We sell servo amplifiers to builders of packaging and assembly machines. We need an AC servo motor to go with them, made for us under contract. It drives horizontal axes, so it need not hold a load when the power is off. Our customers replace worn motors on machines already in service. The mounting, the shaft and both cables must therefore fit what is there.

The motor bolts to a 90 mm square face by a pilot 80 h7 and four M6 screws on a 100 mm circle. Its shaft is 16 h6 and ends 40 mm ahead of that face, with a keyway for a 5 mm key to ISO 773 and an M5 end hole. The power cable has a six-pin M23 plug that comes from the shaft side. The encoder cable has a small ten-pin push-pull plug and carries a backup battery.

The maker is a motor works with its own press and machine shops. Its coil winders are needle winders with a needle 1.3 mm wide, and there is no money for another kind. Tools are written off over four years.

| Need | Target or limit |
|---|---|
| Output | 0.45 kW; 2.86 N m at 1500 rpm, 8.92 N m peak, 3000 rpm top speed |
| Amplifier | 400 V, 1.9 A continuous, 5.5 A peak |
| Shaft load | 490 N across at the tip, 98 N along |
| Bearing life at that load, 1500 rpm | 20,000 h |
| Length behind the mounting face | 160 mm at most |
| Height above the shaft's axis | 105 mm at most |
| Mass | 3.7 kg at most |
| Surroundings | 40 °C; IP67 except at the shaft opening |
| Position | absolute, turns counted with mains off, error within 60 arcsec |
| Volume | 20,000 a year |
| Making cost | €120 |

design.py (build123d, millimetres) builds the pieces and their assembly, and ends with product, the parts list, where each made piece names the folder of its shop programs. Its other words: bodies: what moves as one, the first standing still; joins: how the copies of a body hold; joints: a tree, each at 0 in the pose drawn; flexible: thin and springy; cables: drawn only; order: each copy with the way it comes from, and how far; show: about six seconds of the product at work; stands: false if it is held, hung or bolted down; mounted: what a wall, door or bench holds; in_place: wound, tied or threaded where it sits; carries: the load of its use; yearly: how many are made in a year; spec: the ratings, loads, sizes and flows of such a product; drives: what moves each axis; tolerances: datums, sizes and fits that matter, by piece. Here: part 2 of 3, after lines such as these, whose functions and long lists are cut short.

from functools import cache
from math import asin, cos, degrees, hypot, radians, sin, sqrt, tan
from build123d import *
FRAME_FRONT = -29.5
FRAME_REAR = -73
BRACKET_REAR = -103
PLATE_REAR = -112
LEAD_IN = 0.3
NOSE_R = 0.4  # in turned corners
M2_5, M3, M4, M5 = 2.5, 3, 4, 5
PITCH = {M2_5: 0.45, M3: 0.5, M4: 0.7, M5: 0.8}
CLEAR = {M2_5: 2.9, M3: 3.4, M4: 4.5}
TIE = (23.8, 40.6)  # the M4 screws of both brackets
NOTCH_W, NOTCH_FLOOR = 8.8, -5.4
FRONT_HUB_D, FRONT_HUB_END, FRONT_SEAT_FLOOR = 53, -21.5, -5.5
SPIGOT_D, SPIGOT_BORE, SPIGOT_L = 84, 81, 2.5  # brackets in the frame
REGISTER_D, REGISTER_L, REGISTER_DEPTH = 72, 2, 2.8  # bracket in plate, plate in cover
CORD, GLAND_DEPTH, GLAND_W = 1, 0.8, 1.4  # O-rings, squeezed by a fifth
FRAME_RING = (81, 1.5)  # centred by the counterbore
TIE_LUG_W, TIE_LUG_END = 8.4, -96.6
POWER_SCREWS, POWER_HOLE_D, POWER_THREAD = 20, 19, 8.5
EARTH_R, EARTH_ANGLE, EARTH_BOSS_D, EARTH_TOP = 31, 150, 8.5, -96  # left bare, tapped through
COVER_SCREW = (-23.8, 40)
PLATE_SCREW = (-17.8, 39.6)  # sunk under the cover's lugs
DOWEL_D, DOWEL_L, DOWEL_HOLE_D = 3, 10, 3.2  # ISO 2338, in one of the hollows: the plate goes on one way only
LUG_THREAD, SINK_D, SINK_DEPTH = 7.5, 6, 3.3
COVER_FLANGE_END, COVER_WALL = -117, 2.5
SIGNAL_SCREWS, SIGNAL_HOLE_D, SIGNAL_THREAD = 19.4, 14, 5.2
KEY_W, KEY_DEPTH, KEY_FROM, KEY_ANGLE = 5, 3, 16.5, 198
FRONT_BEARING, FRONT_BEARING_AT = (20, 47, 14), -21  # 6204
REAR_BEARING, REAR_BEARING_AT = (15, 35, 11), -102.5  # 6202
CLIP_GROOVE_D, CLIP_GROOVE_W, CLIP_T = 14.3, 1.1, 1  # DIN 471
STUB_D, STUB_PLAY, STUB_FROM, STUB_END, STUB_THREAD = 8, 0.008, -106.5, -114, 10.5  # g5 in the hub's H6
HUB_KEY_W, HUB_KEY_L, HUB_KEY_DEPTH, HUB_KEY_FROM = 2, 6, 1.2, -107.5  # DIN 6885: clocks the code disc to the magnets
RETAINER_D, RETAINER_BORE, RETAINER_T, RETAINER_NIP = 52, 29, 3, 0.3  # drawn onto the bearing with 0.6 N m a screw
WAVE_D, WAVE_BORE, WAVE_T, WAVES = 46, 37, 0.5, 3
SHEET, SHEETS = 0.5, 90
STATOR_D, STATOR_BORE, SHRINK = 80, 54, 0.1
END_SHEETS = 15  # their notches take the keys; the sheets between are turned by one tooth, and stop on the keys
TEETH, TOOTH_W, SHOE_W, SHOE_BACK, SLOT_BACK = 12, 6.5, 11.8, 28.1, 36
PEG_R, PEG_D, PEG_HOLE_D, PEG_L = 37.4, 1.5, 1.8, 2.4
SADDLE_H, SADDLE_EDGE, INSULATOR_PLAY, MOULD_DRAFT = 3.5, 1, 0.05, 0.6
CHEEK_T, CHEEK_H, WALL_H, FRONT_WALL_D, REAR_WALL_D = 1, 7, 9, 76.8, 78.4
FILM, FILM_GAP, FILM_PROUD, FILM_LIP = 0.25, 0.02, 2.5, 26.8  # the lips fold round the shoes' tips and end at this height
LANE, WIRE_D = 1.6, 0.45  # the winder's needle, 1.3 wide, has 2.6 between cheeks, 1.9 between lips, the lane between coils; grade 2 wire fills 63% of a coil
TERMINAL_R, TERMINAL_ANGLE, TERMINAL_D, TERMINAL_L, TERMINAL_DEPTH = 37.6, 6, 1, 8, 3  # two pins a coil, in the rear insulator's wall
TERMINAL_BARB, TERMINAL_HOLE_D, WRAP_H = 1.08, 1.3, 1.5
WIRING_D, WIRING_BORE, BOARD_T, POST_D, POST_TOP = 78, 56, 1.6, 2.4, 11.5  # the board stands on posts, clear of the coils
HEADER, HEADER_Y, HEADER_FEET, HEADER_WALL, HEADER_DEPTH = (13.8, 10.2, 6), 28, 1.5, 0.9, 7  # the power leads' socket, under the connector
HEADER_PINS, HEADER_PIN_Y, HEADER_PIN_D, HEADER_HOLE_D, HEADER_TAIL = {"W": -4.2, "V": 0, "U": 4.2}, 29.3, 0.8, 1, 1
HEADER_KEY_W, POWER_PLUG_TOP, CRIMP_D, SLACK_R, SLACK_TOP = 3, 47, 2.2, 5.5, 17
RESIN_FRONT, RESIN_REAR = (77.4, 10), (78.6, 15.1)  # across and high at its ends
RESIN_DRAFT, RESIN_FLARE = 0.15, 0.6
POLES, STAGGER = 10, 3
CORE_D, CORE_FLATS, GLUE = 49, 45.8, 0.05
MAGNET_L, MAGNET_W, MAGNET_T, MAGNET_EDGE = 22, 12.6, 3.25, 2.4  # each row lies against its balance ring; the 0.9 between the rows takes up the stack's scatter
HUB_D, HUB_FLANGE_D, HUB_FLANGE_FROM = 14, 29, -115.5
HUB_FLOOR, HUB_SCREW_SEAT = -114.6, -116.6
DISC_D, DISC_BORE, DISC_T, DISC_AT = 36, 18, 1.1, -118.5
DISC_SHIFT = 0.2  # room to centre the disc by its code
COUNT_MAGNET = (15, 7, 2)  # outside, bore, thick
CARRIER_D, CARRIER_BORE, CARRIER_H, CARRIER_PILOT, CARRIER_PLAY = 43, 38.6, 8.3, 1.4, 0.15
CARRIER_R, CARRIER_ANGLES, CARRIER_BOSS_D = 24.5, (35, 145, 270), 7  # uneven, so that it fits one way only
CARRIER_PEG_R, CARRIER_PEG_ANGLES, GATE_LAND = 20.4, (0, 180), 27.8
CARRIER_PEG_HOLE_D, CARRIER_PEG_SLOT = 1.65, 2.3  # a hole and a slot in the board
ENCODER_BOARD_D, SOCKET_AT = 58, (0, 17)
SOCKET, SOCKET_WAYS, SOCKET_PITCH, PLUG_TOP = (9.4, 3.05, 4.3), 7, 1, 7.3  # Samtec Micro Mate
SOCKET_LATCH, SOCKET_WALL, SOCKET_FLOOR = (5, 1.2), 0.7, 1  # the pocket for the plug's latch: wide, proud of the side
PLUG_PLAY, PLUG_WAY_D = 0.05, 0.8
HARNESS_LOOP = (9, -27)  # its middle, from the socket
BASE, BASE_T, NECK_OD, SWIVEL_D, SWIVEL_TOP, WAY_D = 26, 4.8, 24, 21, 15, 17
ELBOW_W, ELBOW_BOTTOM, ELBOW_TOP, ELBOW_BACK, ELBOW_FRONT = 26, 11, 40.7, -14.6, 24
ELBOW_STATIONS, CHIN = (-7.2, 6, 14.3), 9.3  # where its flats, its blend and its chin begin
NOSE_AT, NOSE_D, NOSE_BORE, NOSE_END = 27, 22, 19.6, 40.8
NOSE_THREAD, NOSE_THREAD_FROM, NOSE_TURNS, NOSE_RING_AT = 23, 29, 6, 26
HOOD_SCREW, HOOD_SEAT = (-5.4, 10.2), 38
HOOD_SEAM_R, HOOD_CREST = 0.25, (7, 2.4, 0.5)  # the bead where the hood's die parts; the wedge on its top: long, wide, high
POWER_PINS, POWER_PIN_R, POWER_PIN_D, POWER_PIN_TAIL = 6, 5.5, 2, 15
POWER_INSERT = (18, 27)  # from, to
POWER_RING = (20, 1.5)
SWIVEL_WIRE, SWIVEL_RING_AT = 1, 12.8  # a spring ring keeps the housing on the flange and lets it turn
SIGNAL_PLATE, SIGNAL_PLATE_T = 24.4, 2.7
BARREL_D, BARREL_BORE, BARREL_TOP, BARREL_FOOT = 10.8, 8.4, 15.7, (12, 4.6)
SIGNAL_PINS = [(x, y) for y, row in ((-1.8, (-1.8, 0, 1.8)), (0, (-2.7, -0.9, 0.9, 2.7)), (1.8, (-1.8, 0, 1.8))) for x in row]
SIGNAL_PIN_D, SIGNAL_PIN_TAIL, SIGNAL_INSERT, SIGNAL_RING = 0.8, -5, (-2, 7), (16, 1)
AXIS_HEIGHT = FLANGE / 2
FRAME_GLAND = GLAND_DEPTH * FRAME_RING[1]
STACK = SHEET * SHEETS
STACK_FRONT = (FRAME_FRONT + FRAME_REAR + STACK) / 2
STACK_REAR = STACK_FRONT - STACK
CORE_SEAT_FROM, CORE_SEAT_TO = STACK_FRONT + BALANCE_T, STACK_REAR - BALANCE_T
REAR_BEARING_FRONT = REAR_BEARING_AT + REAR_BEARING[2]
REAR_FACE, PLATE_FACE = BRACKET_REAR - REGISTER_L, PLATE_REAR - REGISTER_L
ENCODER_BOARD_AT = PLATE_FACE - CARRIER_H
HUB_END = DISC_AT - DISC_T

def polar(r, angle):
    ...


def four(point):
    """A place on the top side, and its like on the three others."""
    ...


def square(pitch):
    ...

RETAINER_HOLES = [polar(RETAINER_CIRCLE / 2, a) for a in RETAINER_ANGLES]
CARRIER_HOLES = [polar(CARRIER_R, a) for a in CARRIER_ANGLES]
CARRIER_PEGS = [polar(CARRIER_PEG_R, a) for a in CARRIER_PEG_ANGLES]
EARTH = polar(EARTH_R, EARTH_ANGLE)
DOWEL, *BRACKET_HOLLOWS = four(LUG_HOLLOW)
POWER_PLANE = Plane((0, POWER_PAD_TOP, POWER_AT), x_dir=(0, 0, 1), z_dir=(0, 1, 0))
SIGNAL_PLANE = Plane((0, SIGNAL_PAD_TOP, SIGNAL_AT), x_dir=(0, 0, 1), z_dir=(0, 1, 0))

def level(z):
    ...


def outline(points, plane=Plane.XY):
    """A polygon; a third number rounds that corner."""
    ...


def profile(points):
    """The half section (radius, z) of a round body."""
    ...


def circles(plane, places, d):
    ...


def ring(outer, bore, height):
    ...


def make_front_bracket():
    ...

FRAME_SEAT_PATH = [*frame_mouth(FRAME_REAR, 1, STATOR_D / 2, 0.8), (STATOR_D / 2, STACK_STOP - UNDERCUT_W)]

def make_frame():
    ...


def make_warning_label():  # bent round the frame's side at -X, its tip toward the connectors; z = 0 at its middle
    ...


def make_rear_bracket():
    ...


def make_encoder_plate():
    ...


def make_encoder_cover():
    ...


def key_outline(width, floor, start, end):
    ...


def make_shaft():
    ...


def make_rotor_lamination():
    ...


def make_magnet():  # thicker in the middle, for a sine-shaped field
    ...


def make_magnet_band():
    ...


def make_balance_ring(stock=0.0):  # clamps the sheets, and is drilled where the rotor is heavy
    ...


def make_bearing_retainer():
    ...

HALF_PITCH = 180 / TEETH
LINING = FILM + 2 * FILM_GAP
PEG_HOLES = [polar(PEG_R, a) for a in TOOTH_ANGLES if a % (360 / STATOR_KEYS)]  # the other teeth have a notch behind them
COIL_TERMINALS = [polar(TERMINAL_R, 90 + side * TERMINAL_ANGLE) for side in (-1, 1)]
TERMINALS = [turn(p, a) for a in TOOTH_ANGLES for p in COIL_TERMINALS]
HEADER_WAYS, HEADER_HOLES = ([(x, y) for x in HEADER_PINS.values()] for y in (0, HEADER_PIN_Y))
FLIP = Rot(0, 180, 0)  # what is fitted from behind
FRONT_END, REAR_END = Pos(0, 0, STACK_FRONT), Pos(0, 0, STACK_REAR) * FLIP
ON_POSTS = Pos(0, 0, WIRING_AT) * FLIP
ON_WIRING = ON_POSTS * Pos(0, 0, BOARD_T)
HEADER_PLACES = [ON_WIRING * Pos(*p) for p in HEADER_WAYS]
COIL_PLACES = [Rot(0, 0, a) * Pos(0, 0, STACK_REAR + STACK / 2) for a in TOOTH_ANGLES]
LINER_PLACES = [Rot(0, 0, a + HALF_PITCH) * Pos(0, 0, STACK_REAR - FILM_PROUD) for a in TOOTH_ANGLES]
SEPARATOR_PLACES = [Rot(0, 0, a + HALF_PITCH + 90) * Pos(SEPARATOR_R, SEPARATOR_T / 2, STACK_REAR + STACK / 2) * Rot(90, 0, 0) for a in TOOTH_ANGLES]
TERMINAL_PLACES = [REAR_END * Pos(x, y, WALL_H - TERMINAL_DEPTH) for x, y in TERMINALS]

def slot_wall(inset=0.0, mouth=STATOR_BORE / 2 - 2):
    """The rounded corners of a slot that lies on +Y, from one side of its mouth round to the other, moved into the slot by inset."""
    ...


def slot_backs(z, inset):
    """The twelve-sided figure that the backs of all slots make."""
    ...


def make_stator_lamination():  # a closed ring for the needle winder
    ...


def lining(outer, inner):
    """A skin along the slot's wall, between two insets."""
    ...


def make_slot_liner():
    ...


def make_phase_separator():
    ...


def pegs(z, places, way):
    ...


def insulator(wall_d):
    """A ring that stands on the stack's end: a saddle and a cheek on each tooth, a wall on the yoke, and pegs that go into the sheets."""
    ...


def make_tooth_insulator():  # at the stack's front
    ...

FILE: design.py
@cache
def make_terminal_insulator():  # at the stack's rear, with the terminals' holes and posts for the wiring board
    with BuildPart() as part:
        add(insulator(REAR_WALL_D))
        extrude(circles(level(WALL_H), PEG_HOLES, POST_D), amount=POST_TOP - WALL_H, taper=MOULD_DRAFT)
        add(pegs(POST_TOP, PEG_HOLES, 1))
        extrude(circles(level(WALL_H), TERMINALS, TERMINAL_D), amount=-TERMINAL_DEPTH, mode=Mode.SUBTRACT)
    return part.part


def make_terminal_pin():
    r, barb = TERMINAL_D / 2, TERMINAL_BARB / 2
    with BuildPart() as part:
        revolve(profile([(0, 0), (r - 0.2, 0), (barb, 0.5), (barb, TERMINAL_DEPTH - 0.5), (r, TERMINAL_DEPTH - 0.5), (r, TERMINAL_L - 0.5), (r - 0.3, TERMINAL_L), (0, TERMINAL_L)]), Axis.Z)
    return part.part


def coil_build(y):
    """How thick the coil is at that height of its tooth: it reaches to the needle's lane."""
    return (y * sin(radians(HALF_PITCH)) - LANE / 2) / cos(radians(HALF_PITCH)) - TOOTH_W / 2 - LINING


COIL_WINDOW = (TOOTH_W + 2 * LINING, STACK + 2 * SADDLE_H)


@cache
def coil_outside():
    """The coil with its window still closed. Each of its ends rises over the wall and is wrapped round a terminal."""
    wall = -STACK / 2 - WALL_H
    with BuildPart() as part:
        for y in (SHOE_BACK + LINING, SLOT_BACK):
            with BuildSketch(Plane.XZ.offset(-y)):
                RectangleRounded(*[size + 2 * coil_build(y) for size in COIL_WINDOW], SADDLE_EDGE + coil_build(y))
        loft()
        extrude(slot_backs(0, LINING), amount=STACK, both=True, mode=Mode.INTERSECT)
        extrude(circles(level(wall), COIL_TERMINALS, TERMINAL_D + 2 * WIRE_D), amount=-WRAP_H)
        for x, y in COIL_TERMINALS:
            lead = Vector(0, 3.3, -2.8)
            extrude(circles(Plane(Vector(x, y - 0.7, wall - 0.9) - lead, z_dir=lead), [(0, 0)], WIRE_D), amount=lead.length)
    return part.part


# The turns of a coil are one solid
def make_coil():  # round the tooth that lies on +Y, Z = 0 amid the stack
    width, length = COIL_WINDOW
    with BuildPart() as part:
        add(coil_outside())
        with BuildSketch(Plane.XZ):
            RectangleRounded(width, length, SADDLE_EDGE)
        extrude(amount=-STATOR_D, mode=Mode.SUBTRACT)
        chamfer(part.edges().filter_by(lambda e: abs(e.center().X) < width / 2 + 0.01 and abs(e.center().Z) < length / 2 + 0.01 and not SHOE_BACK + 1 < e.center().Y < SLOT_BACK - 1), FILM)
        extrude(circles(level(-STACK / 2 - WALL_H), COIL_TERMINALS, TERMINAL_D), amount=-WRAP_H, mode=Mode.SUBTRACT)
    return part.part


def make_wiring_board():  # joins the coils in star; its pegs let it lie only with the socket over one of the frame's keys
    with BuildPart() as part:
        add(ring(WIRING_D, WIRING_BORE, BOARD_T))
        for places, d in ((PEG_HOLES, PEG_HOLE_D), (TERMINALS, TERMINAL_HOLE_D), (HEADER_HOLES, HEADER_HOLE_D)):
            with Locations(*places):
                Hole(d / 2)
    return part.part


HEADER_MOUTH = Plane((0, HEADER_Y + HEADER[1], HEADER_FEET + HEADER[2] / 2), x_dir=(-1, 0, 0), z_dir=(0, 1, 0))


def plug_section(z, play):
    """Seen into the socket's mouth: a rib at one side keys the plug."""
    with BuildSketch(HEADER_MOUTH.offset(z)) as sketch:
        RectangleRounded(HEADER[0] - 2 * HEADER_WALL - play, HEADER[2] - 2 * HEADER_WALL - play, 0.5)
        Rectangle(HEADER_KEY_W - play, HEADER[2] / 2, align=(Align.CENTER, Align.MIN))
    return sketch.sketch


def make_socket_pin():
    tail, high = -BOARD_T - HEADER_TAIL, HEADER_MOUTH.origin.Z
    with BuildPart() as part:
        with BuildLine(Plane.YZ) as path:
            FilletPolyline((HEADER_PIN_Y, tail), (HEADER_PIN_Y, high), (HEADER_MOUTH.origin.Y - 1, high), radius=HEADER_PIN_D)
        sweep(circles(level(tail), [(0, HEADER_PIN_Y)], HEADER_PIN_D), path.line)
    return part.part


def make_power_socket():  # z = 0 on the wiring board; its feet hold its mouth over the resin
    with BuildPart() as part:
        with Locations((0, HEADER_Y, HEADER_FEET)):
            Box(*HEADER, align=(Align.CENTER, Align.MIN, Align.MIN))
        with Locations(*[(side * (HEADER[0] - HEADER_WALL) / 2, HEADER_Y, 0) for side in (-1, 1)]):
            Box(HEADER_WALL, HEADER[1] - 1, HEADER_FEET, align=(Align.CENTER, Align.MIN, Align.MIN))
        extrude(plug_section(0, 0), amount=-HEADER_DEPTH, mode=Mode.SUBTRACT)
        with Locations(*HEADER_WAYS):
            add(make_socket_pin(), mode=Mode.SUBTRACT)
    return part.part


PLUG_PROUD = POWER_PLUG_TOP - HEADER_Y - HEADER[1]


def make_power_plug():
    with BuildPart() as part:
        extrude(plug_section(-HEADER_DEPTH, 0.1), amount=HEADER_DEPTH + PLUG_PROUD)
        chamfer(part.edges().group_by(Axis.Y)[0], LEAD_IN)
        extrude(circles(HEADER_MOUTH.offset(PLUG_PROUD), HEADER_WAYS, CRIMP_D), amount=-HEADER_DEPTH - PLUG_PROUD, mode=Mode.SUBTRACT)
    return part.part


def make_plug_contact():  # a spring sleeve for the pin, and a crimp barrel for the lead
    with BuildPart() as part:
        extrude(circles(HEADER_MOUTH.offset(1 - HEADER_DEPTH), [(0, 0)], CRIMP_D), amount=HEADER_DEPTH + PLUG_PROUD - 1)
        extrude(circles(HEADER_MOUTH, [(0, 0)], HEADER_PIN_D), amount=-HEADER_DEPTH, mode=Mode.SUBTRACT)
        extrude(circles(HEADER_MOUTH.offset(PLUG_PROUD), [(0, 0)], CRIMP_D - 0.6), amount=-4, mode=Mode.SUBTRACT)
    return part.part


# The resin closes the slots and covers coils, terminals and board on all sides. It soaks between the turns too, which isn't drawn
def make_stator_resin():
    bore = STATOR_BORE / 2
    with BuildPart() as part:
        for face, way, (d, high) in ((STACK_FRONT, 1, RESIN_FRONT), (STACK_REAR, -1, RESIN_REAR)):
            end = face + way * high
            revolve(profile([(bore, face), (d / 2 + RESIN_DRAFT, face), (d / 2, end, 0.4), (bore + RESIN_FLARE, end), (bore, face + way * (CHEEK_H + 0.2))]), Axis.Z)
        with BuildSketch(level(STACK_REAR)):
            with PolarLocations(0, TEETH, HALF_PITCH):
                add(outline(slot_wall()))
            Circle(bore, mode=Mode.SUBTRACT)
        extrude(amount=STACK)
        for places, piece in (
                (LINER_PLACES, lining(-0.12, LINING + FILM_GAP)), (SEPARATOR_PLACES, make_phase_separator()), (COIL_PLACES, coil_outside()),
                ([FRONT_END], make_tooth_insulator()), ([REAR_END], make_terminal_insulator()), (TERMINAL_PLACES, Solid.make_cylinder(TERMINAL_D / 2, TERMINAL_L)),
                ([ON_POSTS], ring(WIRING_D, WIRING_BORE, BOARD_T)), (HEADER_PLACES, make_socket_pin()), ([ON_WIRING], make_power_socket())):
            with Locations(*places):
                add(piece, mode=Mode.SUBTRACT)
    return part.part


# ---------------------------------------------------------------- Encoder

HUB_FRONT_PATH = [(HUB_D / 2 - LEAD_IN, STUB_FROM), (HUB_D / 2, STUB_FROM - LEAD_IN), (HUB_D / 2, HUB_FLANGE_FROM, NOSE_R), (HUB_FLANGE_D / 2 - LEAD_IN, HUB_FLANGE_FROM), (HUB_FLANGE_D / 2, HUB_FLANGE_FROM - LEAD_IN)]
HUB_REAR_PATH = [(DISC_BORE / 2 - DISC_SHIFT - LEAD_IN, HUB_END), (DISC_BORE / 2 - DISC_SHIFT, HUB_END + LEAD_IN), (DISC_BORE / 2 - DISC_SHIFT, DISC_AT), (HUB_FLANGE_D / 2, DISC_AT)]
HUB_BORE_PATH = [(STUB_D / 2 + 0.5, STUB_FROM), (STUB_D / 2, STUB_FROM - 0.5), (STUB_D / 2, HUB_FLOOR), (CLEAR[M3] / 2, HUB_FLOOR)]
HUB_RECESS_PATH = [(COUNT_MAGNET[0] / 2 + GLUE, HUB_END), (COUNT_MAGNET[0] / 2 + GLUE, HUB_END + COUNT_MAGNET[2]), (SINK_D / 2, HUB_END + COUNT_MAGNET[2]), (SINK_D / 2, HUB_SCREW_SEAT), (CLEAR[M3] / 2, HUB_SCREW_SEAT)]
HUB_SLOT = (HUB_KEY_W, STUB_D / 2 - 0.5, HUB_FLOOR + 0.4, STUB_FROM + HUB_KEY_W + 1)


def make_encoder_hub():
    with BuildPart() as part:
        revolve(profile([*HUB_FRONT_PATH, *HUB_REAR_PATH[::-1], *HUB_RECESS_PATH, *HUB_BORE_PATH[::-1]]), Axis.Z)
        extrude(key_outline(*HUB_SLOT), amount=HUB_D / 2, mode=Mode.SUBTRACT)
    return part.part


def make_hub_key():
    with BuildPart() as part:
        extrude(key_outline(HUB_KEY_W - 0.02, STUB_D / 2 - HUB_KEY_DEPTH, HUB_KEY_FROM, HUB_KEY_FROM - HUB_KEY_L), amount=HUB_KEY_W)
    return part.part


def make_code_disc():
    return ring(DISC_D, DISC_BORE, DISC_T)


def make_count_magnet():
    with BuildPart() as part:
        add(ring(*COUNT_MAGNET))
        chamfer(part.edges().filter_by(GeomType.CIRCLE), 0.2)
    return part.part


def make_board_carrier():  # z = 0 on the encoder plate
    with BuildPart() as part:
        extrude(circles(level(0), [(0, 0)], CARRIER_D - CARRIER_PLAY), amount=CARRIER_H, taper=1)
        with BuildSketch():
            for angle in CARRIER_ANGLES:
                with Locations(polar(CARRIER_R - CARRIER_BOSS_D / 2, angle)):
                    SlotCenterToCenter(CARRIER_BOSS_D, CARRIER_BOSS_D, rotation=angle)
        extrude(amount=CARRIER_H, taper=1)
        split(bisect_by=Plane.XZ.offset(GATE_LAND), keep=Keep.BOTTOM)
        extrude(circles(level(0), [(0, 0)], CARRIER_D - CARRIER_PLAY), amount=-CARRIER_PILOT)
        chamfer(part.edges().group_by(Axis.Z)[0], LEAD_IN)
        extrude(circles(level(-CARRIER_PILOT), [(0, 0)], CARRIER_BORE + 0.3), amount=CARRIER_H + CARRIER_PILOT, taper=1, mode=Mode.SUBTRACT)
        extrude(circles(level(0), CARRIER_HOLES, CLEAR[M3] + 0.2), amount=CARRIER_H, taper=0.7, mode=Mode.SUBTRACT)
        add(pegs(CARRIER_H, CARRIER_PEGS, 1))
    return part.part


def make_encoder_board():  # detector and turn counters underneath, the rest on top
    with BuildPart() as part:
        extrude(circles(level(0), [(0, 0)], ENCODER_BOARD_D), amount=BOARD_T)
        for places, d in ((CARRIER_HOLES, CLEAR[M3]), (CARRIER_PEGS[:1], CARRIER_PEG_HOLE_D)):
            with Locations(*places):
                Hole(d / 2)
        with BuildSketch():
            with Locations(CARRIER_PEGS[1]):
                SlotOverall(CARRIER_PEG_SLOT, CARRIER_PEG_HOLE_D)
        extrude(amount=BOARD_T, mode=Mode.SUBTRACT)
    return part.part


def socket_section(z, inset):
    """The harness socket's outline with its latch pocket, less inset all round."""
    with BuildSketch(level(z)) as sketch:
        Rectangle(SOCKET[0] - 2 * inset, SOCKET[1] - 2 * inset)
        Rectangle(SOCKET_LATCH[0] - 2 * inset, SOCKET[1] / 2 + SOCKET_LATCH[1] - inset, align=(Align.CENTER, Align.MIN))
    return sketch.sketch


def make_harness_socket():
    with BuildPart() as part:
        extrude(socket_section(0, 0), amount=SOCKET[2])
        extrude(socket_section(SOCKET_FLOOR, SOCKET_WALL), amount=SOCKET[2], mode=Mode.SUBTRACT)
    return part.part


def make_harness_plug():  # its latch keys it in the socket
    with BuildPart() as part:
        extrude(socket_section(SOCKET_FLOOR, SOCKET_WALL + PLUG_PLAY), amount=PLUG_TOP - SOCKET_FLOOR)
        chamfer(part.edges().group_by(Axis.Z)[0], LEAD_IN)
        with Locations((0, 0, PLUG_TOP)):
            with GridLocations(SOCKET_PITCH, 0, SOCKET_WAYS, 1):
                Hole(PLUG_WAY_D / 2, 2)
    return part.part


# ---------------------------------------------------------------- Connectors, bought: z = 0 on the pad, +x toward the shaft's end

def seal_groove(bore, cord):
    return ring(bore + 2 * GLAND_W * cord, bore, GLAND_DEPTH * cord)


def swivel_groove():
    return Pos(0, 0, SWIVEL_RING_AT - SWIVEL_WIRE / 2) * ring(SWIVEL_D + 1.2 * SWIVEL_WIRE, SWIVEL_D - 2 * SWIVEL_WIRE, SWIVEL_WIRE + 0.04)


def make_swivel_ring():
    with BuildPart() as part:
        revolve(circles(Plane.XZ, [(SWIVEL_D / 2, SWIVEL_RING_AT + 0.02)], SWIVEL_WIRE), Axis.Z, 340)
    return part.part


def make_power_flange():
    with BuildPart() as part:
        with BuildSketch():
            RectangleRounded(BASE, BASE, 3)
        extrude(amount=BASE_T)
        revolve(profile([(0, BASE_T), (BASE / 2, BASE_T), (NECK_OD / 2, BASE_T + 1.7), (NECK_OD / 2, ELBOW_BOTTOM), (SWIVEL_D / 2, ELBOW_BOTTOM), (SWIVEL_D / 2, SWIVEL_TOP - 0.5), (SWIVEL_D / 2 - 0.5, SWIVEL_TOP), (0, SWIVEL_TOP)]), Axis.Z)
        extrude(circles(level(BASE_T), square(POWER_SCREWS), 6.4), amount=ELBOW_BOTTOM, mode=Mode.SUBTRACT)
        with Locations(*square(POWER_SCREWS)):
            Hole(CLEAR[M3] / 2)
        Hole(WAY_D / 2)
        add([seal_groove(*POWER_RING), swivel_groove()], mode=Mode.SUBTRACT)
    return part.part


NOSE = Plane((0, 0, NOSE_AT), x_dir=(0, 1, 0), z_dir=(1, 0, 0))
HOOD_SCREWS = [(HOOD_SCREW[0], side * HOOD_SCREW[1]) for side in (-1, 1)]


def elbow_section(x, bottom, below, above):
    half = ELBOW_W / 2
    return outline([(-half, bottom, below), (half, bottom, below), (half, ELBOW_TOP, above), (-half, ELBOW_TOP, above)], Plane.YZ.offset(x))


@cache
def elbow():
    """The swivelling housing, before it is parted into shell and hood."""
    half, (flats_from, blend_from, chin_from) = ELBOW_W / 2, ELBOW_STATIONS
    with BuildPart() as part:
        with BuildSketch(level(ELBOW_BOTTOM)):
            with BuildLine():
                Polyline((flats_from, half), (blend_from, half), (blend_from, -half), (flats_from, -half))
                ThreePointArc((flats_from, -half), (ELBOW_BACK, 0), (flats_from, half))
            make_face()
        extrude(amount=ELBOW_TOP - ELBOW_BOTTOM)
        fillet([e for e in part.edges() if e.center().X < blend_from - 1 and not ELBOW_BOTTOM + 1 < e.center().Z < ELBOW_TOP - 1], 2.5)
        loft([elbow_section(blend_from, ELBOW_BOTTOM, 2.5, 2.5), elbow_section(chin_from, ELBOW_BOTTOM, 3.5, 7)])
        loft([elbow_section(chin_from, CHIN, 4.5, 7), elbow_section(ELBOW_FRONT - 3.5, CHIN + 0.9, 7.5, 10.8), elbow_section(ELBOW_FRONT, 2 * NOSE_AT - ELBOW_TOP, 12.5, 12.5)])
        extrude(circles(level(0), [(0, 0)], SWIVEL_D + 0.1), amount=SWIVEL_TOP + 0.2, mode=Mode.SUBTRACT)
        add(swivel_groove(), mode=Mode.SUBTRACT)
        extrude(circles(level(0), [(0, 0)], WAY_D), amount=NOSE_AT + WAY_D / 2, mode=Mode.SUBTRACT)
        extrude(circles(NOSE, [(0, 0)], WAY_D + 1), amount=ELBOW_FRONT, mode=Mode.SUBTRACT)
    return part.part

def elbow_seam(gap):
    """Seen from the side: all that belongs to the shell."""
    return outline([(ELBOW_BACK - 1, 0), (5.9 + gap, 0), (4.9 + gap, 29 + gap, 10), (-2 + gap, 33.8 + gap), (-8.5, 34.6 + gap, 8), (ELBOW_BACK - 1, 38 + gap)], Plane.XZ)


def make_power_shell():
    with BuildPart() as part:
        add(elbow())
        extrude(elbow_seam(0), amount=ELBOW_W, both=True, mode=Mode.INTERSECT)
        with Locations(*[(x, y, HOOD_SEAT) for x, y in HOOD_SCREWS]):
            Hole(M2_5 / 2, 10)
    return part.part


def make_power_hood():
    root = NOSE_THREAD / 2 - 0.6
    crests = [p for k in range(NOSE_TURNS) for p in ((root, NOSE_THREAD_FROM + k + 0.05), (NOSE_THREAD / 2, NOSE_THREAD_FROM + k + 0.4), (NOSE_THREAD / 2, NOSE_THREAD_FROM + k + 0.55), (root, NOSE_THREAD_FROM + k + 0.9))]
    with BuildPart() as part:
        add(elbow())
        extrude(elbow_seam(0.1), amount=ELBOW_W, both=True, mode=Mode.SUBTRACT)
        # The nose: a groove for the O-ring, and an M23 x 1 thread that two flats break for the quick lock; its turns are rings
        revolve(outline([
            (NOSE_BORE / 2 - 0.8, ELBOW_FRONT), (NOSE_THREAD / 2 + 0.2, ELBOW_FRONT), (NOSE_THREAD / 2 + 0.2, NOSE_RING_AT - 0.9), (NOSE_D / 2 - 0.5, NOSE_RING_AT - 0.9),
            (NOSE_D / 2 - 0.5, NOSE_RING_AT + 0.9), (NOSE_THREAD / 2 + 0.2, NOSE_RING_AT + 0.9), (NOSE_THREAD / 2 + 0.2, NOSE_RING_AT + 1.5), (root, NOSE_RING_AT + 1.7), *crests,
            (root, NOSE_END - 0.5), (root - 0.5, NOSE_END), (NOSE_BORE / 2, NOSE_END), (NOSE_BORE / 2, POWER_INSERT[1]), (NOSE_BORE / 2 - 0.8, POWER_INSERT[1])],
            Plane(NOSE.origin, x_dir=(0, 0, 1), z_dir=(0, 1, 0))), Axis(NOSE.origin, NOSE.z_dir))
        with BuildSketch(NOSE.offset(NOSE_THREAD_FROM)):
            with PolarLocations(root - 0.05, 2):
                Rectangle(2, 10, align=(Align.MIN, Align.CENTER))
        extrude(amount=NOSE_TURNS, mode=Mode.SUBTRACT)
        # A bead along each side and across each flat, and a wedge on the top that rises toward the plug
        for y, start, end in ((ELBOW_W / 2 - 0.1, ELBOW_STATIONS[1] + 1, ELBOW_FRONT - 0.5), (root - 0.05, NOSE_THREAD_FROM, NOSE_THREAD_FROM + NOSE_TURNS)):
            extrude(circles(NOSE.offset(start), [(y, 0), (-y, 0)], 2 * HOOD_SEAM_R), amount=end - start)
        long, wide, high = HOOD_CREST
        tip = ELBOW_FRONT - 1
        extrude(outline([(tip - long, ELBOW_TOP - high / 2), (tip, ELBOW_TOP - high / 2), (tip, ELBOW_TOP + high)], Plane.XZ), amount=wide / 2, both=True)
        # Notches for its two screws, and the slot of the latch
        with BuildSketch(level(HOOD_SEAT)):
            with Locations(*[(x, y * 1.3) for x, y in HOOD_SCREWS]):
                SlotCenterToCenter(HOOD_SCREW[1] * 0.6, 6.4, rotation=90)
        extrude(amount=5, mode=Mode.SUBTRACT)
        with Locations(*HOOD_SCREWS):
            Hole(CLEAR[M2_5] / 2, ELBOW_TOP)
        with Locations((ELBOW_BACK + 3, 0, ELBOW_TOP)):
            Box(3, 6, 2.4, mode=Mode.SUBTRACT)
    return part.part


POWER_PIN_PLACES = [polar(POWER_PIN_R, 360 / POWER_PINS * k) for k in range(POWER_PINS)]


def insert(d, span, pins, pin_d):
    with BuildPart() as part:
        extrude(circles(level(span[0]), [(0, 0)], d), amount=span[1] - span[0])
        with Locations(*pins):
            Hole(pin_d / 2, 2 * abs(span[1]))
    return part.part


def contact(d, tail, tip):
    """A pin with a crimp barrel at its tail."""
    with BuildPart() as part:
        revolve(profile([(0, tail + 2), (0.35 * d, tail + 2), (0.35 * d, tail), (d / 2, tail), (d / 2, tip, 0.4 * d), (0, tip)]), Axis.Z)
    return part.part


def make_power_insert():
    return insert(WAY_D + 1, POWER_INSERT, POWER_PIN_PLACES, POWER_PIN_D)


def make_power_contact():
    return contact(POWER_PIN_D, POWER_PIN_TAIL, NOSE_END - 4)


def make_signal_shell():
    with BuildPart() as part:
        with BuildSketch():
            RectangleRounded(SIGNAL_PLATE, SIGNAL_PLATE, 2)
        extrude(amount=SIGNAL_PLATE_T)
        revolve(profile([
            (0, SIGNAL_INSERT[0]), (BARREL_FOOT[0] / 2, SIGNAL_INSERT[0]), (BARREL_FOOT[0] / 2, 1), (BARREL_FOOT[0], 1), (BARREL_FOOT[0], SIGNAL_PLATE_T), (BARREL_FOOT[0] / 2, SIGNAL_PLATE_T, 0.8),
            (BARREL_FOOT[0] / 2, BARREL_FOOT[1], 0.3), (BARREL_D / 2, BARREL_FOOT[1]), (BARREL_D / 2, BARREL_TOP, 0.5), (0, BARREL_TOP)]), Axis.Z)
        Hole(BARREL_BORE / 2)
        # Four grooves on each side, for the plug's catches
        with BuildSketch(Plane.YZ):
            with Locations((0, BARREL_TOP - 4.7)):
                with GridLocations(BARREL_D, 1.25, 2, 4):
                    RectangleRounded(1.8, 0.7, 0.3)
        extrude(amount=BARREL_D, both=True, mode=Mode.SUBTRACT)
        with Locations(*square(SIGNAL_SCREWS)):
            Hole(CLEAR[M2_5] / 2)
        add(seal_groove(*SIGNAL_RING), mode=Mode.SUBTRACT)
    return part.part


def make_signal_insert():
    return insert(BARREL_BORE, SIGNAL_INSERT, SIGNAL_PINS, SIGNAL_PIN_D)


def make_signal_contact():
    return contact(SIGNAL_PIN_D, SIGNAL_PIN_TAIL, BARREL_TOP - 3)


# ---------------------------------------------------------------- Standard parts

CAP_HEAD = {M3: (5.5, 2.5), M4: (7, 3)}  # ISO 4762: across, key
SPRING_WASHER = {M2_5: 0.6, M3: 0.8, M4: 1}
PLAIN_WASHER, KNURL = 0.5, 28
LUG_T, LUG_L = 0.8, 13


def shank(d, length):
    return [(d / 2, 0), (d / 2, 0.12 * d - length), (0.38 * d, -length), (0, -length)]


def make_cap_screw(d, length, washer=False):  # a captive washer is one with its screw
    across, key = CAP_HEAD[d]
    base = SPRING_WASHER[d] if washer else 0
    under = [(across / 2 - 0.2, base), (across / 2 - 0.5, base), (across / 2 - 0.5, base - 0.15), (across / 2 - 0.1, base - 0.15), (across / 2 - 0.1, 0)] if washer else []
    with BuildPart() as part:
        revolve(profile([(0, base + d), (across / 2 - d / 10, base + d), (across / 2, base + 0.9 * d), (across / 2, base + 0.2 * washer), *under, *shank(d, length - base)]), Axis.Z)
        with BuildSketch(level(base + d)):
            RegularPolygon(key / 2, 6, major_radius=False)
        extrude(amount=-0.55 * d, mode=Mode.SUBTRACT)
        if washer:  # these heads are knurled
            with BuildSketch(level(base + 0.2 * d)):
                with PolarLocations(across / 2, KNURL):
                    Rectangle(0.06 * d, 0.06 * d, rotation=45)
            extrude(amount=d, mode=Mode.SUBTRACT)
    return part.part


def make_dowel():
    with BuildPart() as part:
        extrude(circles(level(0), [(0, 0)], DOWEL_D), amount=DOWEL_L)
        chamfer(part.edges().filter_by(GeomType.CIRCLE), LEAD_IN)
    return part.part


def make_pan_screw(d, length, washers=False):  # captive washers are one with their screw
    base = SPRING_WASHER[d] + PLAIN_WASHER if washers else 0
    high = 0.1 + 0.75 * d + (d < 3) * 0.1
    under = [(d - 0.6, base), (d - 0.6, base - 0.1), (d - 0.1, base - 0.1), (d - 0.1, PLAIN_WASHER), (d + 0.1, PLAIN_WASHER), (d + 0.1, 0)] if washers else []
    with BuildPart() as part:
        revolve(profile([(0, base + high), (d, base + high, 0.55 * high), (d, base), *under, *shank(d, length - base)]), Axis.Z)
        with BuildSketch(level(base + high)):
            with PolarLocations(0, 2, angular_range=180):
                Rectangle(1.1 * d, 0.24 * d)
        extrude(amount=-0.6 * high, mode=Mode.SUBTRACT)
    return part.part


def make_bearing_ring(sizes, outer):
    bore, d, width = sizes
    split_d = bore + 0.32 * (d - bore)
    with BuildPart() as part:
        add(ring(d, split_d + 0.6, width) if outer else ring(split_d, bore, width))
        chamfer(part.edges().filter_by(GeomType.CIRCLE).group_by(SortBy.RADIUS)[-1 if outer else 0], 0.3 if outer else 0.5)
        with Locations((0, 0, width / 2)):  # the raceway, and the row of balls as one with the outer ring
            Torus((d + bore) / 4, 0.145 * (d - bore) + 0.02 * (not outer), mode=Mode.ADD if outer else Mode.SUBTRACT)
        if outer:  # the two seals lie a little below the ring's faces
            with Locations((0, 0, 0), (0, 0, width - 0.2)):
                add(ring(d - 0.26 * (d - bore), bore, 0.2), mode=Mode.SUBTRACT)
    return part.part


def make_o_ring(bore, cord):
    with BuildPart() as part:
        Torus((bore + cord) / 2, cord / 2)
    return part.part


def make_wave_washer():  # as fitted; free it stands 3 high and presses with 100 N
    rise = FRONT_SEAT_FLOOR - FRONT_BEARING_AT - FRONT_BEARING[2] - WAVE_T + 0.08
    rims = [Edge.make_spline([(*polar(d / 2, a), rise * (1 + cos(radians(WAVES * a))) / 2 - 0.04) for a in range(0, 360, 10)], periodic=True) for d in (WAVE_BORE, WAVE_D)]
    with BuildPart() as part:
        add(Solid.extrude(Face.make_surface_from_curves(*rims), (0, 0, WAVE_T)))
    return part.part


def make_circlip():
    with BuildPart() as part:
        with BuildSketch():
            with Locations((-0.5, 0)):
                Circle(CLIP_GROOVE_D / 2 + 1.8)
            with Locations(*[polar(CLIP_GROOVE_D / 2 + 1.9, side * 17) for side in (-1, 1)]):
                Circle(1.8)
                Circle(0.85, mode=Mode.SUBTRACT)
            Circle(CLIP_GROOVE_D / 2, mode=Mode.SUBTRACT)
            Rectangle(CLIP_GROOVE_D, 1.8, align=(Align.MIN, Align.CENTER), mode=Mode.SUBTRACT)
        extrude(amount=CLIP_T)
    return part.part


def make_earth_lug():
    with BuildPart() as part:
        with BuildSketch():
            Circle(M4)
            Rectangle(LUG_L - 4, 3, align=(Align.MIN, Align.CENTER))
            Circle(M4 / 2 + 0.15, mode=Mode.SUBTRACT)
        extrude(amount=LUG_T)
        extrude(circles(Plane.YZ.offset(LUG_L), [(0, 1.7)], 3.4), amount=-5)
        extrude(circles(Plane.YZ.offset(LUG_L), [(0, 1.7)], 1.7), amount=-5, mode=Mode.SUBTRACT)
    return part.part


# ---------------------------------------------------------------- Places

MOTOR = Pos(0, 0, AXIS_HEIGHT) * Plane.YZ.location
ROTOR = MOTOR * Rot(0, 0, KEY_ANGLE)
POWER = MOTOR * POWER_PLANE.location
SIGNAL = MOTOR * SIGNAL_PLANE.location
EARTH_PLACE = MOTOR * Pos(*EARTH, EARTH_TOP) * Rot(0, 0, EARTH_ANGLE - 100)
BOARD_PLACE = MOTOR * Pos(0, 0, ENCODER_BOARD_AT) * FLIP
SOCKET_PLACE = BOARD_PLACE * Pos(*SOCKET_AT, BOARD_T)


def from_behind(places, z):
    return [MOTOR * Pos(x, y, z) * FLIP for x, y in places]


if __name__ == "__main__":
    stator_sheet, rotor_sheet, terminal, liner = make_stator_lamination(), make_rotor_lamination(), make_terminal_pin(), make_slot_liner()
    coil, separator, magnet, balance_ring = make_coil(), make_phase_separator(), make_magnet(), make_balance_ring()
    tie_screw, cover_screw = make_cap_screw(M4, 35, washer=True), make_cap_screw(M3, 20, washer=True)
    short_screw, long_screw = make_cap_screw(M3, 12), make_cap_screw(M3, 16)
    signal_screw, hood_screw = make_pan_screw(M2_5, 8, washers=True), make_pan_screw(M2_5, 8)
    frame_seal, end_seal = make_o_ring(*FRAME_RING), make_o_ring(REGISTER_D, CORD)
    power_contact, signal_contact, socket_pin, plug_contact = make_power_contact(), make_signal_contact(), make_socket_pin(), make_plug_contact()
    assembly = Compound(children=[
        MOTOR * make_front_bracket(),  # Front bracket-1
        MOTOR * make_frame(),  # Frame-1
        MOTOR * make_rear_bracket(),  # Rear bracket-1
        MOTOR * make_encoder_plate(),  # Encoder plate-1
        MOTOR * make_encoder_cover(),  # Encoder cover-1
        MOTOR * Pos(0, 0, (FRAME_FRONT + FRAME_REAR) / 2) * make_warning_label(),  # Warning label-1
        *[MOTOR * Pos(0, 0, STACK_REAR + k * SHEET) * Rot(0, 0, 2 * HALF_PITCH * (END_SHEETS <= k < SHEETS - END_SHEETS)) * stator_sheet for k in range(SHEETS)],  # Stator lamination
        *[MOTOR * place * liner for place in LINER_PLACES],  # Slot liner
        MOTOR * FRONT_END * make_tooth_insulator(),  # Tooth insulator-1
        MOTOR * REAR_END * make_terminal_insulator(),  # Terminal insulator-1
        *[MOTOR * place * terminal for place in TERMINAL_PLACES],  # Terminal pin
        *[MOTOR * place * coil for place in COIL_PLACES],  # Stator coil
        *[MOTOR * place * separator for place in SEPARATOR_PLACES],  # Phase separator
        MOTOR * ON_POSTS * make_wiring_board(),  # Wiring board-1
        MOTOR * ON_WIRING * make_power_socket(),  # Power socket-1
        *[MOTOR * place * socket_pin for place in HEADER_PLACES],  # Power socket pin
        MOTOR * ON_WIRING * make_power_plug(),  # Power plug-1
        *[MOTOR * place * plug_contact for place in HEADER_PLACES],  # Power plug contact
        MOTOR * make_stator_resin(),  # Stator resin-1
        ROTOR * make_shaft(),  # Shaft-1
        *[ROTOR * Pos(0, 0, z) * balance_ring for z in (STACK_FRONT, CORE_SEAT_TO)],  # Balance ring
        *[ROTOR * Pos(0, 0, STACK_FRONT - (k + 0.5) * SHEET) * Rot(180 * (k >= SHEETS / 2), 0, 0) * Pos(0, 0, -SHEET / 2) * rotor_sheet for k in range(SHEETS)],  # Rotor lamination
        *[ROTOR * Rot(0, 0, 360 / POLES * k + STAGGER * (0.5 - row)) * Pos(CORE_FLATS / 2 + GLUE, 0, z) * magnet for row, z in enumerate((STACK_FRONT - GLUE - MAGNET_L, STACK_REAR + GLUE)) for k in range(POLES)],  # Rotor magnet
        ROTOR * Pos(0, 0, STACK_REAR) * make_magnet_band(),  # Rotor band-1
        ROTOR * Pos(0, 0, FRONT_BEARING_AT) * make_bearing_ring(FRONT_BEARING, False),  # Front bearing inner ring-1
        MOTOR * Pos(0, 0, FRONT_BEARING_AT) * make_bearing_ring(FRONT_BEARING, True),  # Front bearing outer ring-1
        ROTOR * Pos(0, 0, REAR_BEARING_AT) * make_bearing_ring(REAR_BEARING, False),  # Rear bearing inner ring-1
        MOTOR * Pos(0, 0, REAR_BEARING_AT) * make_bearing_ring(REAR_BEARING, True),  # Rear bearing outer ring-1
        MOTOR * Pos(0, 0, FRONT_BEARING_AT + FRONT_BEARING[2]) * make_wave_washer(),  # Wave washer-1
        MOTOR * Pos(0, 0, REAR_BEARING_FRONT) * make_bearing_retainer(),  # Bearing retainer-1
        ROTOR * Pos(0, 0, REAR_BEARING_AT - CLIP_T) * make_circlip(),  # Circlip-1
        ROTOR * make_hub_key(),  # Hub key-1
        ROTOR * make_encoder_hub(),  # Encoder hub-1
        ROTOR * Pos(0, 0, HUB_END) * make_code_disc(),  # Code disc-1
        ROTOR * Pos(0, 0, HUB_END) * make_count_magnet(),  # Count magnet-1
        ROTOR * Pos(0, 0, HUB_SCREW_SEAT) * FLIP * short_screw,  # Hub screw, thread lock-1
        MOTOR * Pos(0, 0, PLATE_FACE) * FLIP * make_board_carrier(),  # Board carrier-1
        BOARD_PLACE * make_encoder_board(),  # Encoder board-1
        SOCKET_PLACE * make_harness_socket(),  # Harness socket-1
        SOCKET_PLACE * make_harness_plug(),  # Harness plug-1
        POWER * make_power_flange(),  # Power connector flange-1
        POWER * make_swivel_ring(),  # Power connector ring-1
        POWER * make_power_shell(),  # Power connector shell-1
        POWER * make_power_hood(),  # Power connector hood-1
        POWER * NOSE.location * make_power_insert(),  # Power connector insert-1
        *[POWER * NOSE.location * Pos(*p) * power_contact for p in POWER_PIN_PLACES],  # Power contact
        *[POWER * Pos(*p, HOOD_SEAT) * hood_screw for p in HOOD_SCREWS],  # Hood screw
        POWER * NOSE.location * Pos(0, 0, NOSE_RING_AT) * make_o_ring(NOSE_D - 1, POWER_RING[1]),  # Nose O-ring-1
        POWER * Pos(0, 0, GLAND_DEPTH * POWER_RING[1] / 2) * make_o_ring(*POWER_RING),  # Power O-ring-1
        SIGNAL * make_signal_shell(),  # Encoder connector shell-1
        SIGNAL * make_signal_insert(),  # Encoder connector insert-1
        *[SIGNAL * Pos(*p) * signal_contact for p in SIGNAL_PINS],  # Encoder contact
        SIGNAL * Pos(0, 0, GLAND_DEPTH * SIGNAL_RING[1] / 2) * make_o_ring(*SIGNAL_RING),  # Signal O-ring-1
        *[MOTOR * Pos(0, 0, z) * frame_seal for z in (FRAME_FRONT - SPIGOT_L - FRAME_GLAND / 2, FRAME_REAR + SPIGOT_L + FRAME_GLAND / 2)],  # Frame O-ring
        *[MOTOR * Pos(0, 0, z - GLAND_DEPTH / 2) * end_seal for z in (BRACKET_REAR, PLATE_REAR)],  # Encoder O-ring
        EARTH_PLACE * make_earth_lug(),  # Earth lug-1
        EARTH_PLACE * Pos(0, 0, LUG_T) * make_pan_screw(M4, 8, washers=True),  # Earth screw-1
        *[p * tie_screw for p in [MOTOR * Pos(x, y, NOTCH_FLOOR) for x, y in four(TIE)] + from_behind(four(TIE), TIE_LUG_END)],  # Bracket screw
        *[MOTOR * Pos(x, y, REAR_BEARING_FRONT + RETAINER_T) * short_screw for x, y in RETAINER_HOLES],  # Retainer screw, thread lock
        MOTOR * Pos(*DOWEL, BRACKET_REAR - DOWEL_L / 2) * make_dowel(),  # Plate dowel-1
        *[p * short_screw for p in from_behind(four(PLATE_SCREW), PLATE_REAR + SINK_DEPTH)],  # Plate screw, thread lock
        *[BOARD_PLACE * Pos(*p, BOARD_T) * long_screw for p in CARRIER_HOLES],  # Board screw, thread lock
        *[p * cover_screw for p in from_behind(four(COVER_SCREW), COVER_FLANGE_END)],  # Cover screw
        *[POWER * Pos(*p, BASE_T) * short_screw for p in square(POWER_SCREWS)],  # Power connector screw, thread lock
        *[SIGNAL * Pos(*p, SIGNAL_PLATE_T) * signal_screw for p in square(SIGNAL_SCREWS)],  # Encoder connector screw
    ])


# ---------------------------------------------------------------- Product

def copies(name, count, first=1):
    return [f"{name}-{k}" for k in range(first, first + count)]


def male(d, length):
    return [{"male": True, "d": d, "pitch": PITCH[d], "from": [0, 0, 0], "to": [0, 0, -length]}]


def female(d, starts, way):
    return [{"male": False, "d": d, "pitch": PITCH[d], "from": list(p), "to": list(Vector(p) + Vector(way))} for p in starts]


def at(z, places):
    return [(x, y, z) for x, y in places]


def band(d, z, size, **more):
    return {"at": [0, 0, z], "d": d, "size": size, **more}


def point(place, spot, heading):
    """A cable's point and direction, given in the coordinates of place."""
    start = (place * Pos(*spot)).position
    return ["stator", [round(v, 2) for v in start], [round(v, 3) for v in ((place * Pos(Vector(spot) + Vector(heading))).position - start).normalized()]]


def put(names, way, travel):
    return {"put": [names] if isinstance(names, str) else names, "from": way, "travel": travel}


def to_contact(k, angle):
    """The end of a power lead: up through the swivel in one slack turn that begins at angle, and forward into contact k."""
    y, up = POWER_PIN_PLACES[k]
    rise = (SLACK_TOP - 2) / 4
    slack = [point(POWER, (*polar(SLACK_R, angle + 90 * q), 2 + q * rise), (*polar(SLACK_R, angle + 90 * q + 90), rise * (0.64 if 0 < q < 4 else 1.5))) for q in range(5)]
    return [*slack, point(POWER, (7, y, NOSE_AT + up), (1, 0, 0)), point(POWER, (POWER_PIN_TAIL, y, NOSE_AT + up), (1, 0, 0))]


def phase_lead(phase, contact_number, angle, colour):
    start = point(MOTOR * ON_WIRING, (HEADER_PINS[phase], POWER_PLUG_TOP, HEADER_MOUTH.origin.Z), (0, 1, 0))
    return {"d": 1.5, "finish": f"{colour} plastic", "through": [start, *to_contact(contact_number, angle)]}


def signal_wire(way, pin, colour):
    """From the plug round a loop behind the board, which lets the cover come off far enough for a finger, to the connector."""
    x, z, loop_x, loop_y = (way - (SOCKET_WAYS - 1) / 2) * SOCKET_PITCH, PLUG_TOP + 4, *HARNESS_LOOP
    path = [((x, 0, PLUG_TOP), (0, 0, 1)), ((x, -4, z), (0, -1, 0)), ((x, loop_y, z), (0, -1, 0)), ((loop_x, loop_y - loop_x + x, z), (1, 0, 0)),
            ((2 * loop_x - x, loop_y, z), (0, 1, 0)), ((2 * loop_x - x, -10, z), (0, 1, 0)), ((4 - 0.8 * x, 11 - 0.5 * x, z - 5), (-1, 1.2, -0.6))]
    return {"d": 0.7, "finish": f"{colour} plastic", "through": [*[point(SOCKET_PLACE, *step) for step in path], point(SIGNAL, (*SIGNAL_PINS[pin], SIGNAL_PIN_TAIL), (0, 0, 1))]}


FRONT, BEHIND, ABOVE = [1, 0, 0], [-1, 0, 0], [0, 0, 1]
STATOR_SHEETS, ROTOR_SHEETS = copies("Stator lamination", SHEETS), copies("Rotor lamination", SHEETS)
SHEETS_IN_FRAME = [name for k, name in enumerate(STATOR_SHEETS) if FRAME_SEAT_PATH[-2][1] < STACK_REAR + k * SHEET < FRAME_SEAT_PATH[-1][1] - SHEET / 2]
COILS, LINERS, SEPARATORS = copies("Stator coil", TEETH), copies("Slot liner", TEETH), copies("Phase separator", TEETH)
TERMINAL_PINS = copies("Terminal pin", len(TERMINALS))
TERMINAL_COILS = [COILS[-(k // 2)] for k in range(len(TERMINALS))]  # seen from behind, the teeth count the other way round
MAGNETS = copies("Rotor magnet", 2 * POLES)
POWER_CONTACTS, SIGNAL_CONTACTS = copies("Power contact", POWER_PINS), copies("Encoder contact", len(SIGNAL_PINS))
POWER_CONNECTOR = "M23 angled swivel receptacle, 6 pins, 630 V 20 A"
SIGNAL_CONNECTOR = "push-pull panel receptacle CM10-R10P, 10 pins, 30 V 3 A"
SOCKET_PINS, PLUG_CONTACTS = copies("Power socket pin", len(HEADER_PINS)), copies("Power plug contact", len(HEADER_PINS))
POWER_SOCKET = "keyed right-angle header, 3 pins, pitch 4.2, 600 V 9 A, 125 C"
POWER_PLUG = "keyed latching crimp plug, 3 pins, pitch 4.2, 600 V 9 A, 125 C"
FRONT_BEARING_TYPE, REAR_BEARING_TYPE = "sealed ball bearing 6204-2RS C3", "sealed ball bearing 6202-2RS C3"

product = {
    "name": "AC servo motor, 400 V, 0.45 kW",
    "yearly": 20000,
    "pieces": {
        # The housings are painted outside only: flange face, pilot, seats and joints stay bare, and the joints carry the earth
        "Front bracket": {"folder": "front_bracket", "material": "aluminium A380", "finish": "black paint"},
        "Frame": {"folder": "frame", "material": "aluminium 6063-T6", "finish": "black paint"},
        "Rear bracket": {"folder": "rear_bracket", "material": "aluminium A380", "finish": "black paint"},
        "Encoder plate": {"folder": "encoder_plate", "material": "aluminium A380", "finish": "black paint"},
        "Encoder cover": {"folder": "encoder_cover", "material": "aluminium A380", "finish": "black paint"},
        "Warning label": {"bought": "hot-surface warning label ISO 7010-W017, triangle with sides of 25, laminated polyester, 150 C", "material": "PET", "finish": "#f5c400 plastic"},
        "Stator lamination": {"folder": "stator_lamination", "material": "electrical steel M400-50A", "finish": "steel"},
        "Slot liner": {"bought": "class F laminate of PET film and polyester fleece, 0.25 thick, cut and folded into the slot", "material": "PET", "finish": "white plastic"},
        "Tooth insulator": {"folder": "tooth_insulator", "material": "PBT-GF30 V0", "finish": "#e3d5b0 plastic"},
        "Terminal insulator": {"folder": "terminal_insulator", "material": "PBT-GF30 V0", "finish": "#e3d5b0 plastic"},
        "Terminal pin": {"bought": "barbed coil terminal pin 1 x 8, tinned, 10 A", "material": "phosphor bronze", "finish": "tin"},
        "Stator coil": {"bought": "enamelled copper winding wire 0.45 mm, grade 2, class F, 96 turns wound on the tooth", "material": "copper", "finish": "copper", "grams": 17.5},
        "Phase separator": {"bought": "class F laminate of PET film and polyester fleece, 0.5 thick, cut to 7.6 x 65", "material": "PET", "finish": "white plastic"},
        "Wiring board": {"folder": "wiring_board", "material": "FR4", "finish": "green plastic"},
        "Power socket": {"bought": POWER_SOCKET, "material": "PBT-GF30 V0", "finish": "black plastic"},
        "Power socket pin": {"bought": POWER_SOCKET, "material": "brass C260", "finish": "tin"},
        "Power plug": {"bought": POWER_PLUG, "material": "PBT-GF30 V0", "finish": "white plastic"},
        "Power plug contact": {"bought": POWER_PLUG, "material": "phosphor bronze", "finish": "tin"},
        "Stator resin": {"bought": "heat-conducting epoxy potting resin, class F, cast round the winding under vacuum", "material": "epoxy resin", "finish": "#5a4632 plastic", "grams": 90},
        "Shaft": {"folder": "shaft", "material": "steel C45", "finish": "steel"},
        "Balance ring": {"folder": "balance_ring", "material": "sintered stainless steel", "finish": "stainless steel"},
        "Rotor lamination": {"folder": "rotor_lamination", "material": "electrical steel M400-50A", "finish": "steel"},
        "Rotor magnet": {"bought": "NdFeB N42SH loaf magnet 22 x 12.6 x 3.25, nickel plated", "material": "neodymium", "finish": "nickel", "grams": 6.2},
        "Rotor band": {"bought": "glass-fibre banding tape with epoxy, 0.3 thick, wound on the rotor", "material": "glass fibre", "finish": "#d9cf9a plastic", "grams": 4},
        "Front bearing inner ring": {"bought": FRONT_BEARING_TYPE, "material": "bearing steel 100Cr6", "finish": "steel", "grams": 30},
        "Front bearing outer ring": {"bought": FRONT_BEARING_TYPE, "material": "bearing steel 100Cr6", "finish": "steel", "grams": 76},
        "Rear bearing inner ring": {"bought": REAR_BEARING_TYPE, "material": "bearing steel 100Cr6", "finish": "steel", "grams": 12},
        "Rear bearing outer ring": {"bought": REAR_BEARING_TYPE, "material": "bearing steel 100Cr6", "finish": "steel", "grams": 33},
        "Wave washer": {"bought": "wave spring washer for a 47 bearing, 46 x 37 x 0.5, 3 free, 100 N", "material": "spring steel", "finish": "blackened steel", "flexible": True},
        "Bearing retainer": {"folder": "bearing_retainer", "material": "steel DC01", "finish": "zinc steel"},
        "Circlip": {"bought": "circlip DIN 471 15 x 1", "material": "spring steel", "finish": "blackened steel", "flexible": True},
        "Hub key": {"bought": "parallel key DIN 6885 A 2 x 2 x 6", "material": "steel C45", "finish": "steel"},
        "Encoder hub": {"folder": "encoder_hub", "material": "stainless steel 303", "finish": "stainless steel"},
        "Code disc": {"bought": "reflective encoder code disc, chrome on glass, 36 x 18 x 1.1", "material": "glass", "finish": "chrome", "grams": 2.1},
        "Count magnet": {"bought": "ring magnet 15 x 7 x 2, magnetised across", "material": "neodymium", "finish": "nickel", "grams": 2},
        "Hub screw, thread lock": {"bought": "ISO4762 M3x12"},
        "Board carrier": {"folder": "board_carrier", "material": "PPS-GF40", "finish": "#e3d5b0 plastic"},
        "Encoder board": {"folder": "encoder_board", "material": "FR4", "finish": "green plastic"},
        "Harness socket": {"bought": "Samtec Micro Mate header T1M-07-F-SV-L, 7 gold-plated pins, 250 V 1 A, 125 C", "material": "LCP", "finish": "white plastic", "grams": 0.3},
        "Harness plug": {"bought": "Samtec Micro Mate latching plug S1SST-07-28-GF on fluoropolymer leads, 7 gold-plated pins, 250 V 1 A, 125 C", "material": "heat-stabilised PA66", "finish": "white plastic", "grams": 0.2},
        "Power connector flange": {"bought": POWER_CONNECTOR, "material": "zinc", "finish": "nickel"},
        "Power connector ring": {"bought": POWER_CONNECTOR, "material": "spring steel", "finish": "steel", "flexible": True},
        "Power connector shell": {"bought": POWER_CONNECTOR, "material": "zinc", "finish": "nickel", "threads": female(M2_5, at(HOOD_SEAT, HOOD_SCREWS), (0, 0, -10))},
        "Power connector hood": {"bought": POWER_CONNECTOR, "material": "zinc", "finish": "nickel"},
        "Power connector insert": {"bought": POWER_CONNECTOR, "material": "PBT-GF30 V0", "finish": "black plastic"},
        "Power contact": {"bought": POWER_CONNECTOR, "material": "brass C360", "finish": "gold"},
        "Hood screw": {"bought": "ISO7045 M2.5x8"},
        "Nose O-ring": {"bought": "ORING 21x1.5", "material": "rubber FKM", "finish": "black rubber"},
        "Power O-ring": {"bought": "ORING 20x1.5", "material": "rubber NBR", "finish": "black rubber"},
        "Encoder connector shell": {"bought": SIGNAL_CONNECTOR, "material": "zinc", "finish": "nickel"},
        "Encoder connector insert": {"bought": SIGNAL_CONNECTOR, "material": "PBT-GF30 V0", "finish": "black plastic"},
        "Encoder contact": {"bought": SIGNAL_CONNECTOR, "material": "brass C360", "finish": "gold"},
        "Signal O-ring": {"bought": "ORING 16x1", "material": "rubber NBR", "finish": "black rubber"},
        "Frame O-ring": {"bought": "ORING 81x1.5", "material": "rubber FKM", "finish": "black rubber"},
        "Encoder O-ring": {"bought": "ORING 72x1", "material": "rubber NBR", "finish": "black rubber"},
        "Earth lug": {"bought": "crimp ring terminal M4, 0.5 to 1.5 mm2", "material": "copper", "finish": "tin"},
        "Earth screw": {"bought": "pan head screw M4x8 with captive spring and plain washers", "material": "bolt steel 23MnB4", "finish": "zinc steel", "threads": male(M4, 8 - SPRING_WASHER[M4] - PLAIN_WASHER)},
        "Bracket screw": {"bought": "socket cap screw M4x35 with captive spring washer", "material": "bolt steel 23MnB4", "finish": "blackened steel", "threads": male(M4, 35 - SPRING_WASHER[M4])},
        "Retainer screw, thread lock": {"bought": "ISO4762 M3x12"},
        "Plate dowel": {"bought": "ISO2338 3x10"},
        "Plate screw, thread lock": {"bought": "ISO4762 M3x12"},
        "Board screw, thread lock": {"bought": "ISO4762 M3x16"},
        "Cover screw": {"bought": "socket cap screw M3x20 with captive spring washer", "material": "bolt steel 23MnB4", "finish": "blackened steel", "threads": male(M3, 20 - SPRING_WASHER[M3])},
        "Power connector screw, thread lock": {"bought": "ISO4762 M3x12", "finish": "blackened steel"},

        "Encoder connector screw": {"bought": "pan head screw M2.5x8 with captive spring and plain washers", "material": "bolt steel 23MnB4", "finish": "zinc steel", "threads": male(M2_5, 8 - SPRING_WASHER[M2_5] - PLAIN_WASHER)},
    },
    "bodies": {
        "stator": ["Frame-1"],
        "rotor": ["Shaft-1", *copies("Balance ring", 2), *ROTOR_SHEETS, *MAGNETS, "Rotor band-1", "Front bearing inner ring-1", "Rear bearing inner ring-1",
                  "Circlip-1", "Hub key-1", "Encoder hub-1", "Code disc-1", "Count magnet-1", "Hub screw, thread lock-1"],
    },
    "joins": [
        # The sheets carry a bonding varnish; the frame is shrunk on warm; the wound stack is cast in resin.
        *[[a, b, "glue"] for sheets in (STATOR_SHEETS, ROTOR_SHEETS) for a, b in zip(sheets, sheets[1:])],
        *[[sheet, "Frame-1", "press"] for sheet in SHEETS_IN_FRAME],
        *[[name, "Stator resin-1", "glue"] for name in (STATOR_SHEETS[0], STATOR_SHEETS[-1], "Tooth insulator-1", "Terminal insulator-1", "Wiring board-1", *COILS, *SEPARATORS)],
        *[[a, b, "glue"] for a, b in zip(COILS, LINERS)],
        *[[name, other, how] for k, name in enumerate(TERMINAL_PINS) for other, how in (("Terminal insulator-1", "press"), (TERMINAL_COILS[k], "solder"), ("Wiring board-1", "solder"))],
        *[[name, "Wiring board-1", "solder"] for name in SOCKET_PINS],
        ["Power plug-1", "Power socket-1", "press"],  # it latches
        ["Plate dowel-1", "Rear bracket-1", "press"],
        ["Warning label-1", "Frame-1", "glue"],
        *[[name, "Shaft-1", "press"] for name in (*copies("Balance ring", 2), "Front bearing inner ring-1", "Rear bearing inner ring-1")],
        # Every rotor sheet is bonded to the shaft, and every magnet to its bed on the sheets; only the end sheets, band and rings are named
        *[[name, "Shaft-1", "glue"] for name in (ROTOR_SHEETS[0], ROTOR_SHEETS[-1])],
        *[[name, other, "glue"] for k, name in enumerate(MAGNETS) for other in ("Rotor band-1", f"Balance ring-{k // POLES + 1}")],
        ["Circlip-1", "Shaft-1", "snap"],
        ["Hub key-1", "Shaft-1", "glue"],
        ["Code disc-1", "Encoder hub-1", "glue"],
        ["Count magnet-1", "Encoder hub-1", "glue"],
        ["Harness socket-1", "Encoder board-1", "solder"],
        ["Harness plug-1", "Harness socket-1", "press"],  # it latches
        # Inside the bought connectors, inserts and contacts clip in
        *[[name, "Power connector ring-1", "snap"] for name in ("Power connector flange-1", "Power connector shell-1")],
        *[[name, "Encoder connector insert-1", "press"] for name in ("Encoder connector shell-1", *SIGNAL_CONTACTS)],
        *[[name, "Power connector insert-1", "press"] for name in ("Power connector hood-1", *POWER_CONTACTS)],
        *[[name, housing, "press"] for housing, names in (("Power socket-1", SOCKET_PINS), ("Power plug-1", PLUG_CONTACTS)) for name in names],
    ],
    "joints": [{"name": "shaft", "type": "hinge", "on": "stator", "moves": "rotor", "at": [0, 0, AXIS_HEIGHT], "axis": [1, 0, 0]}],
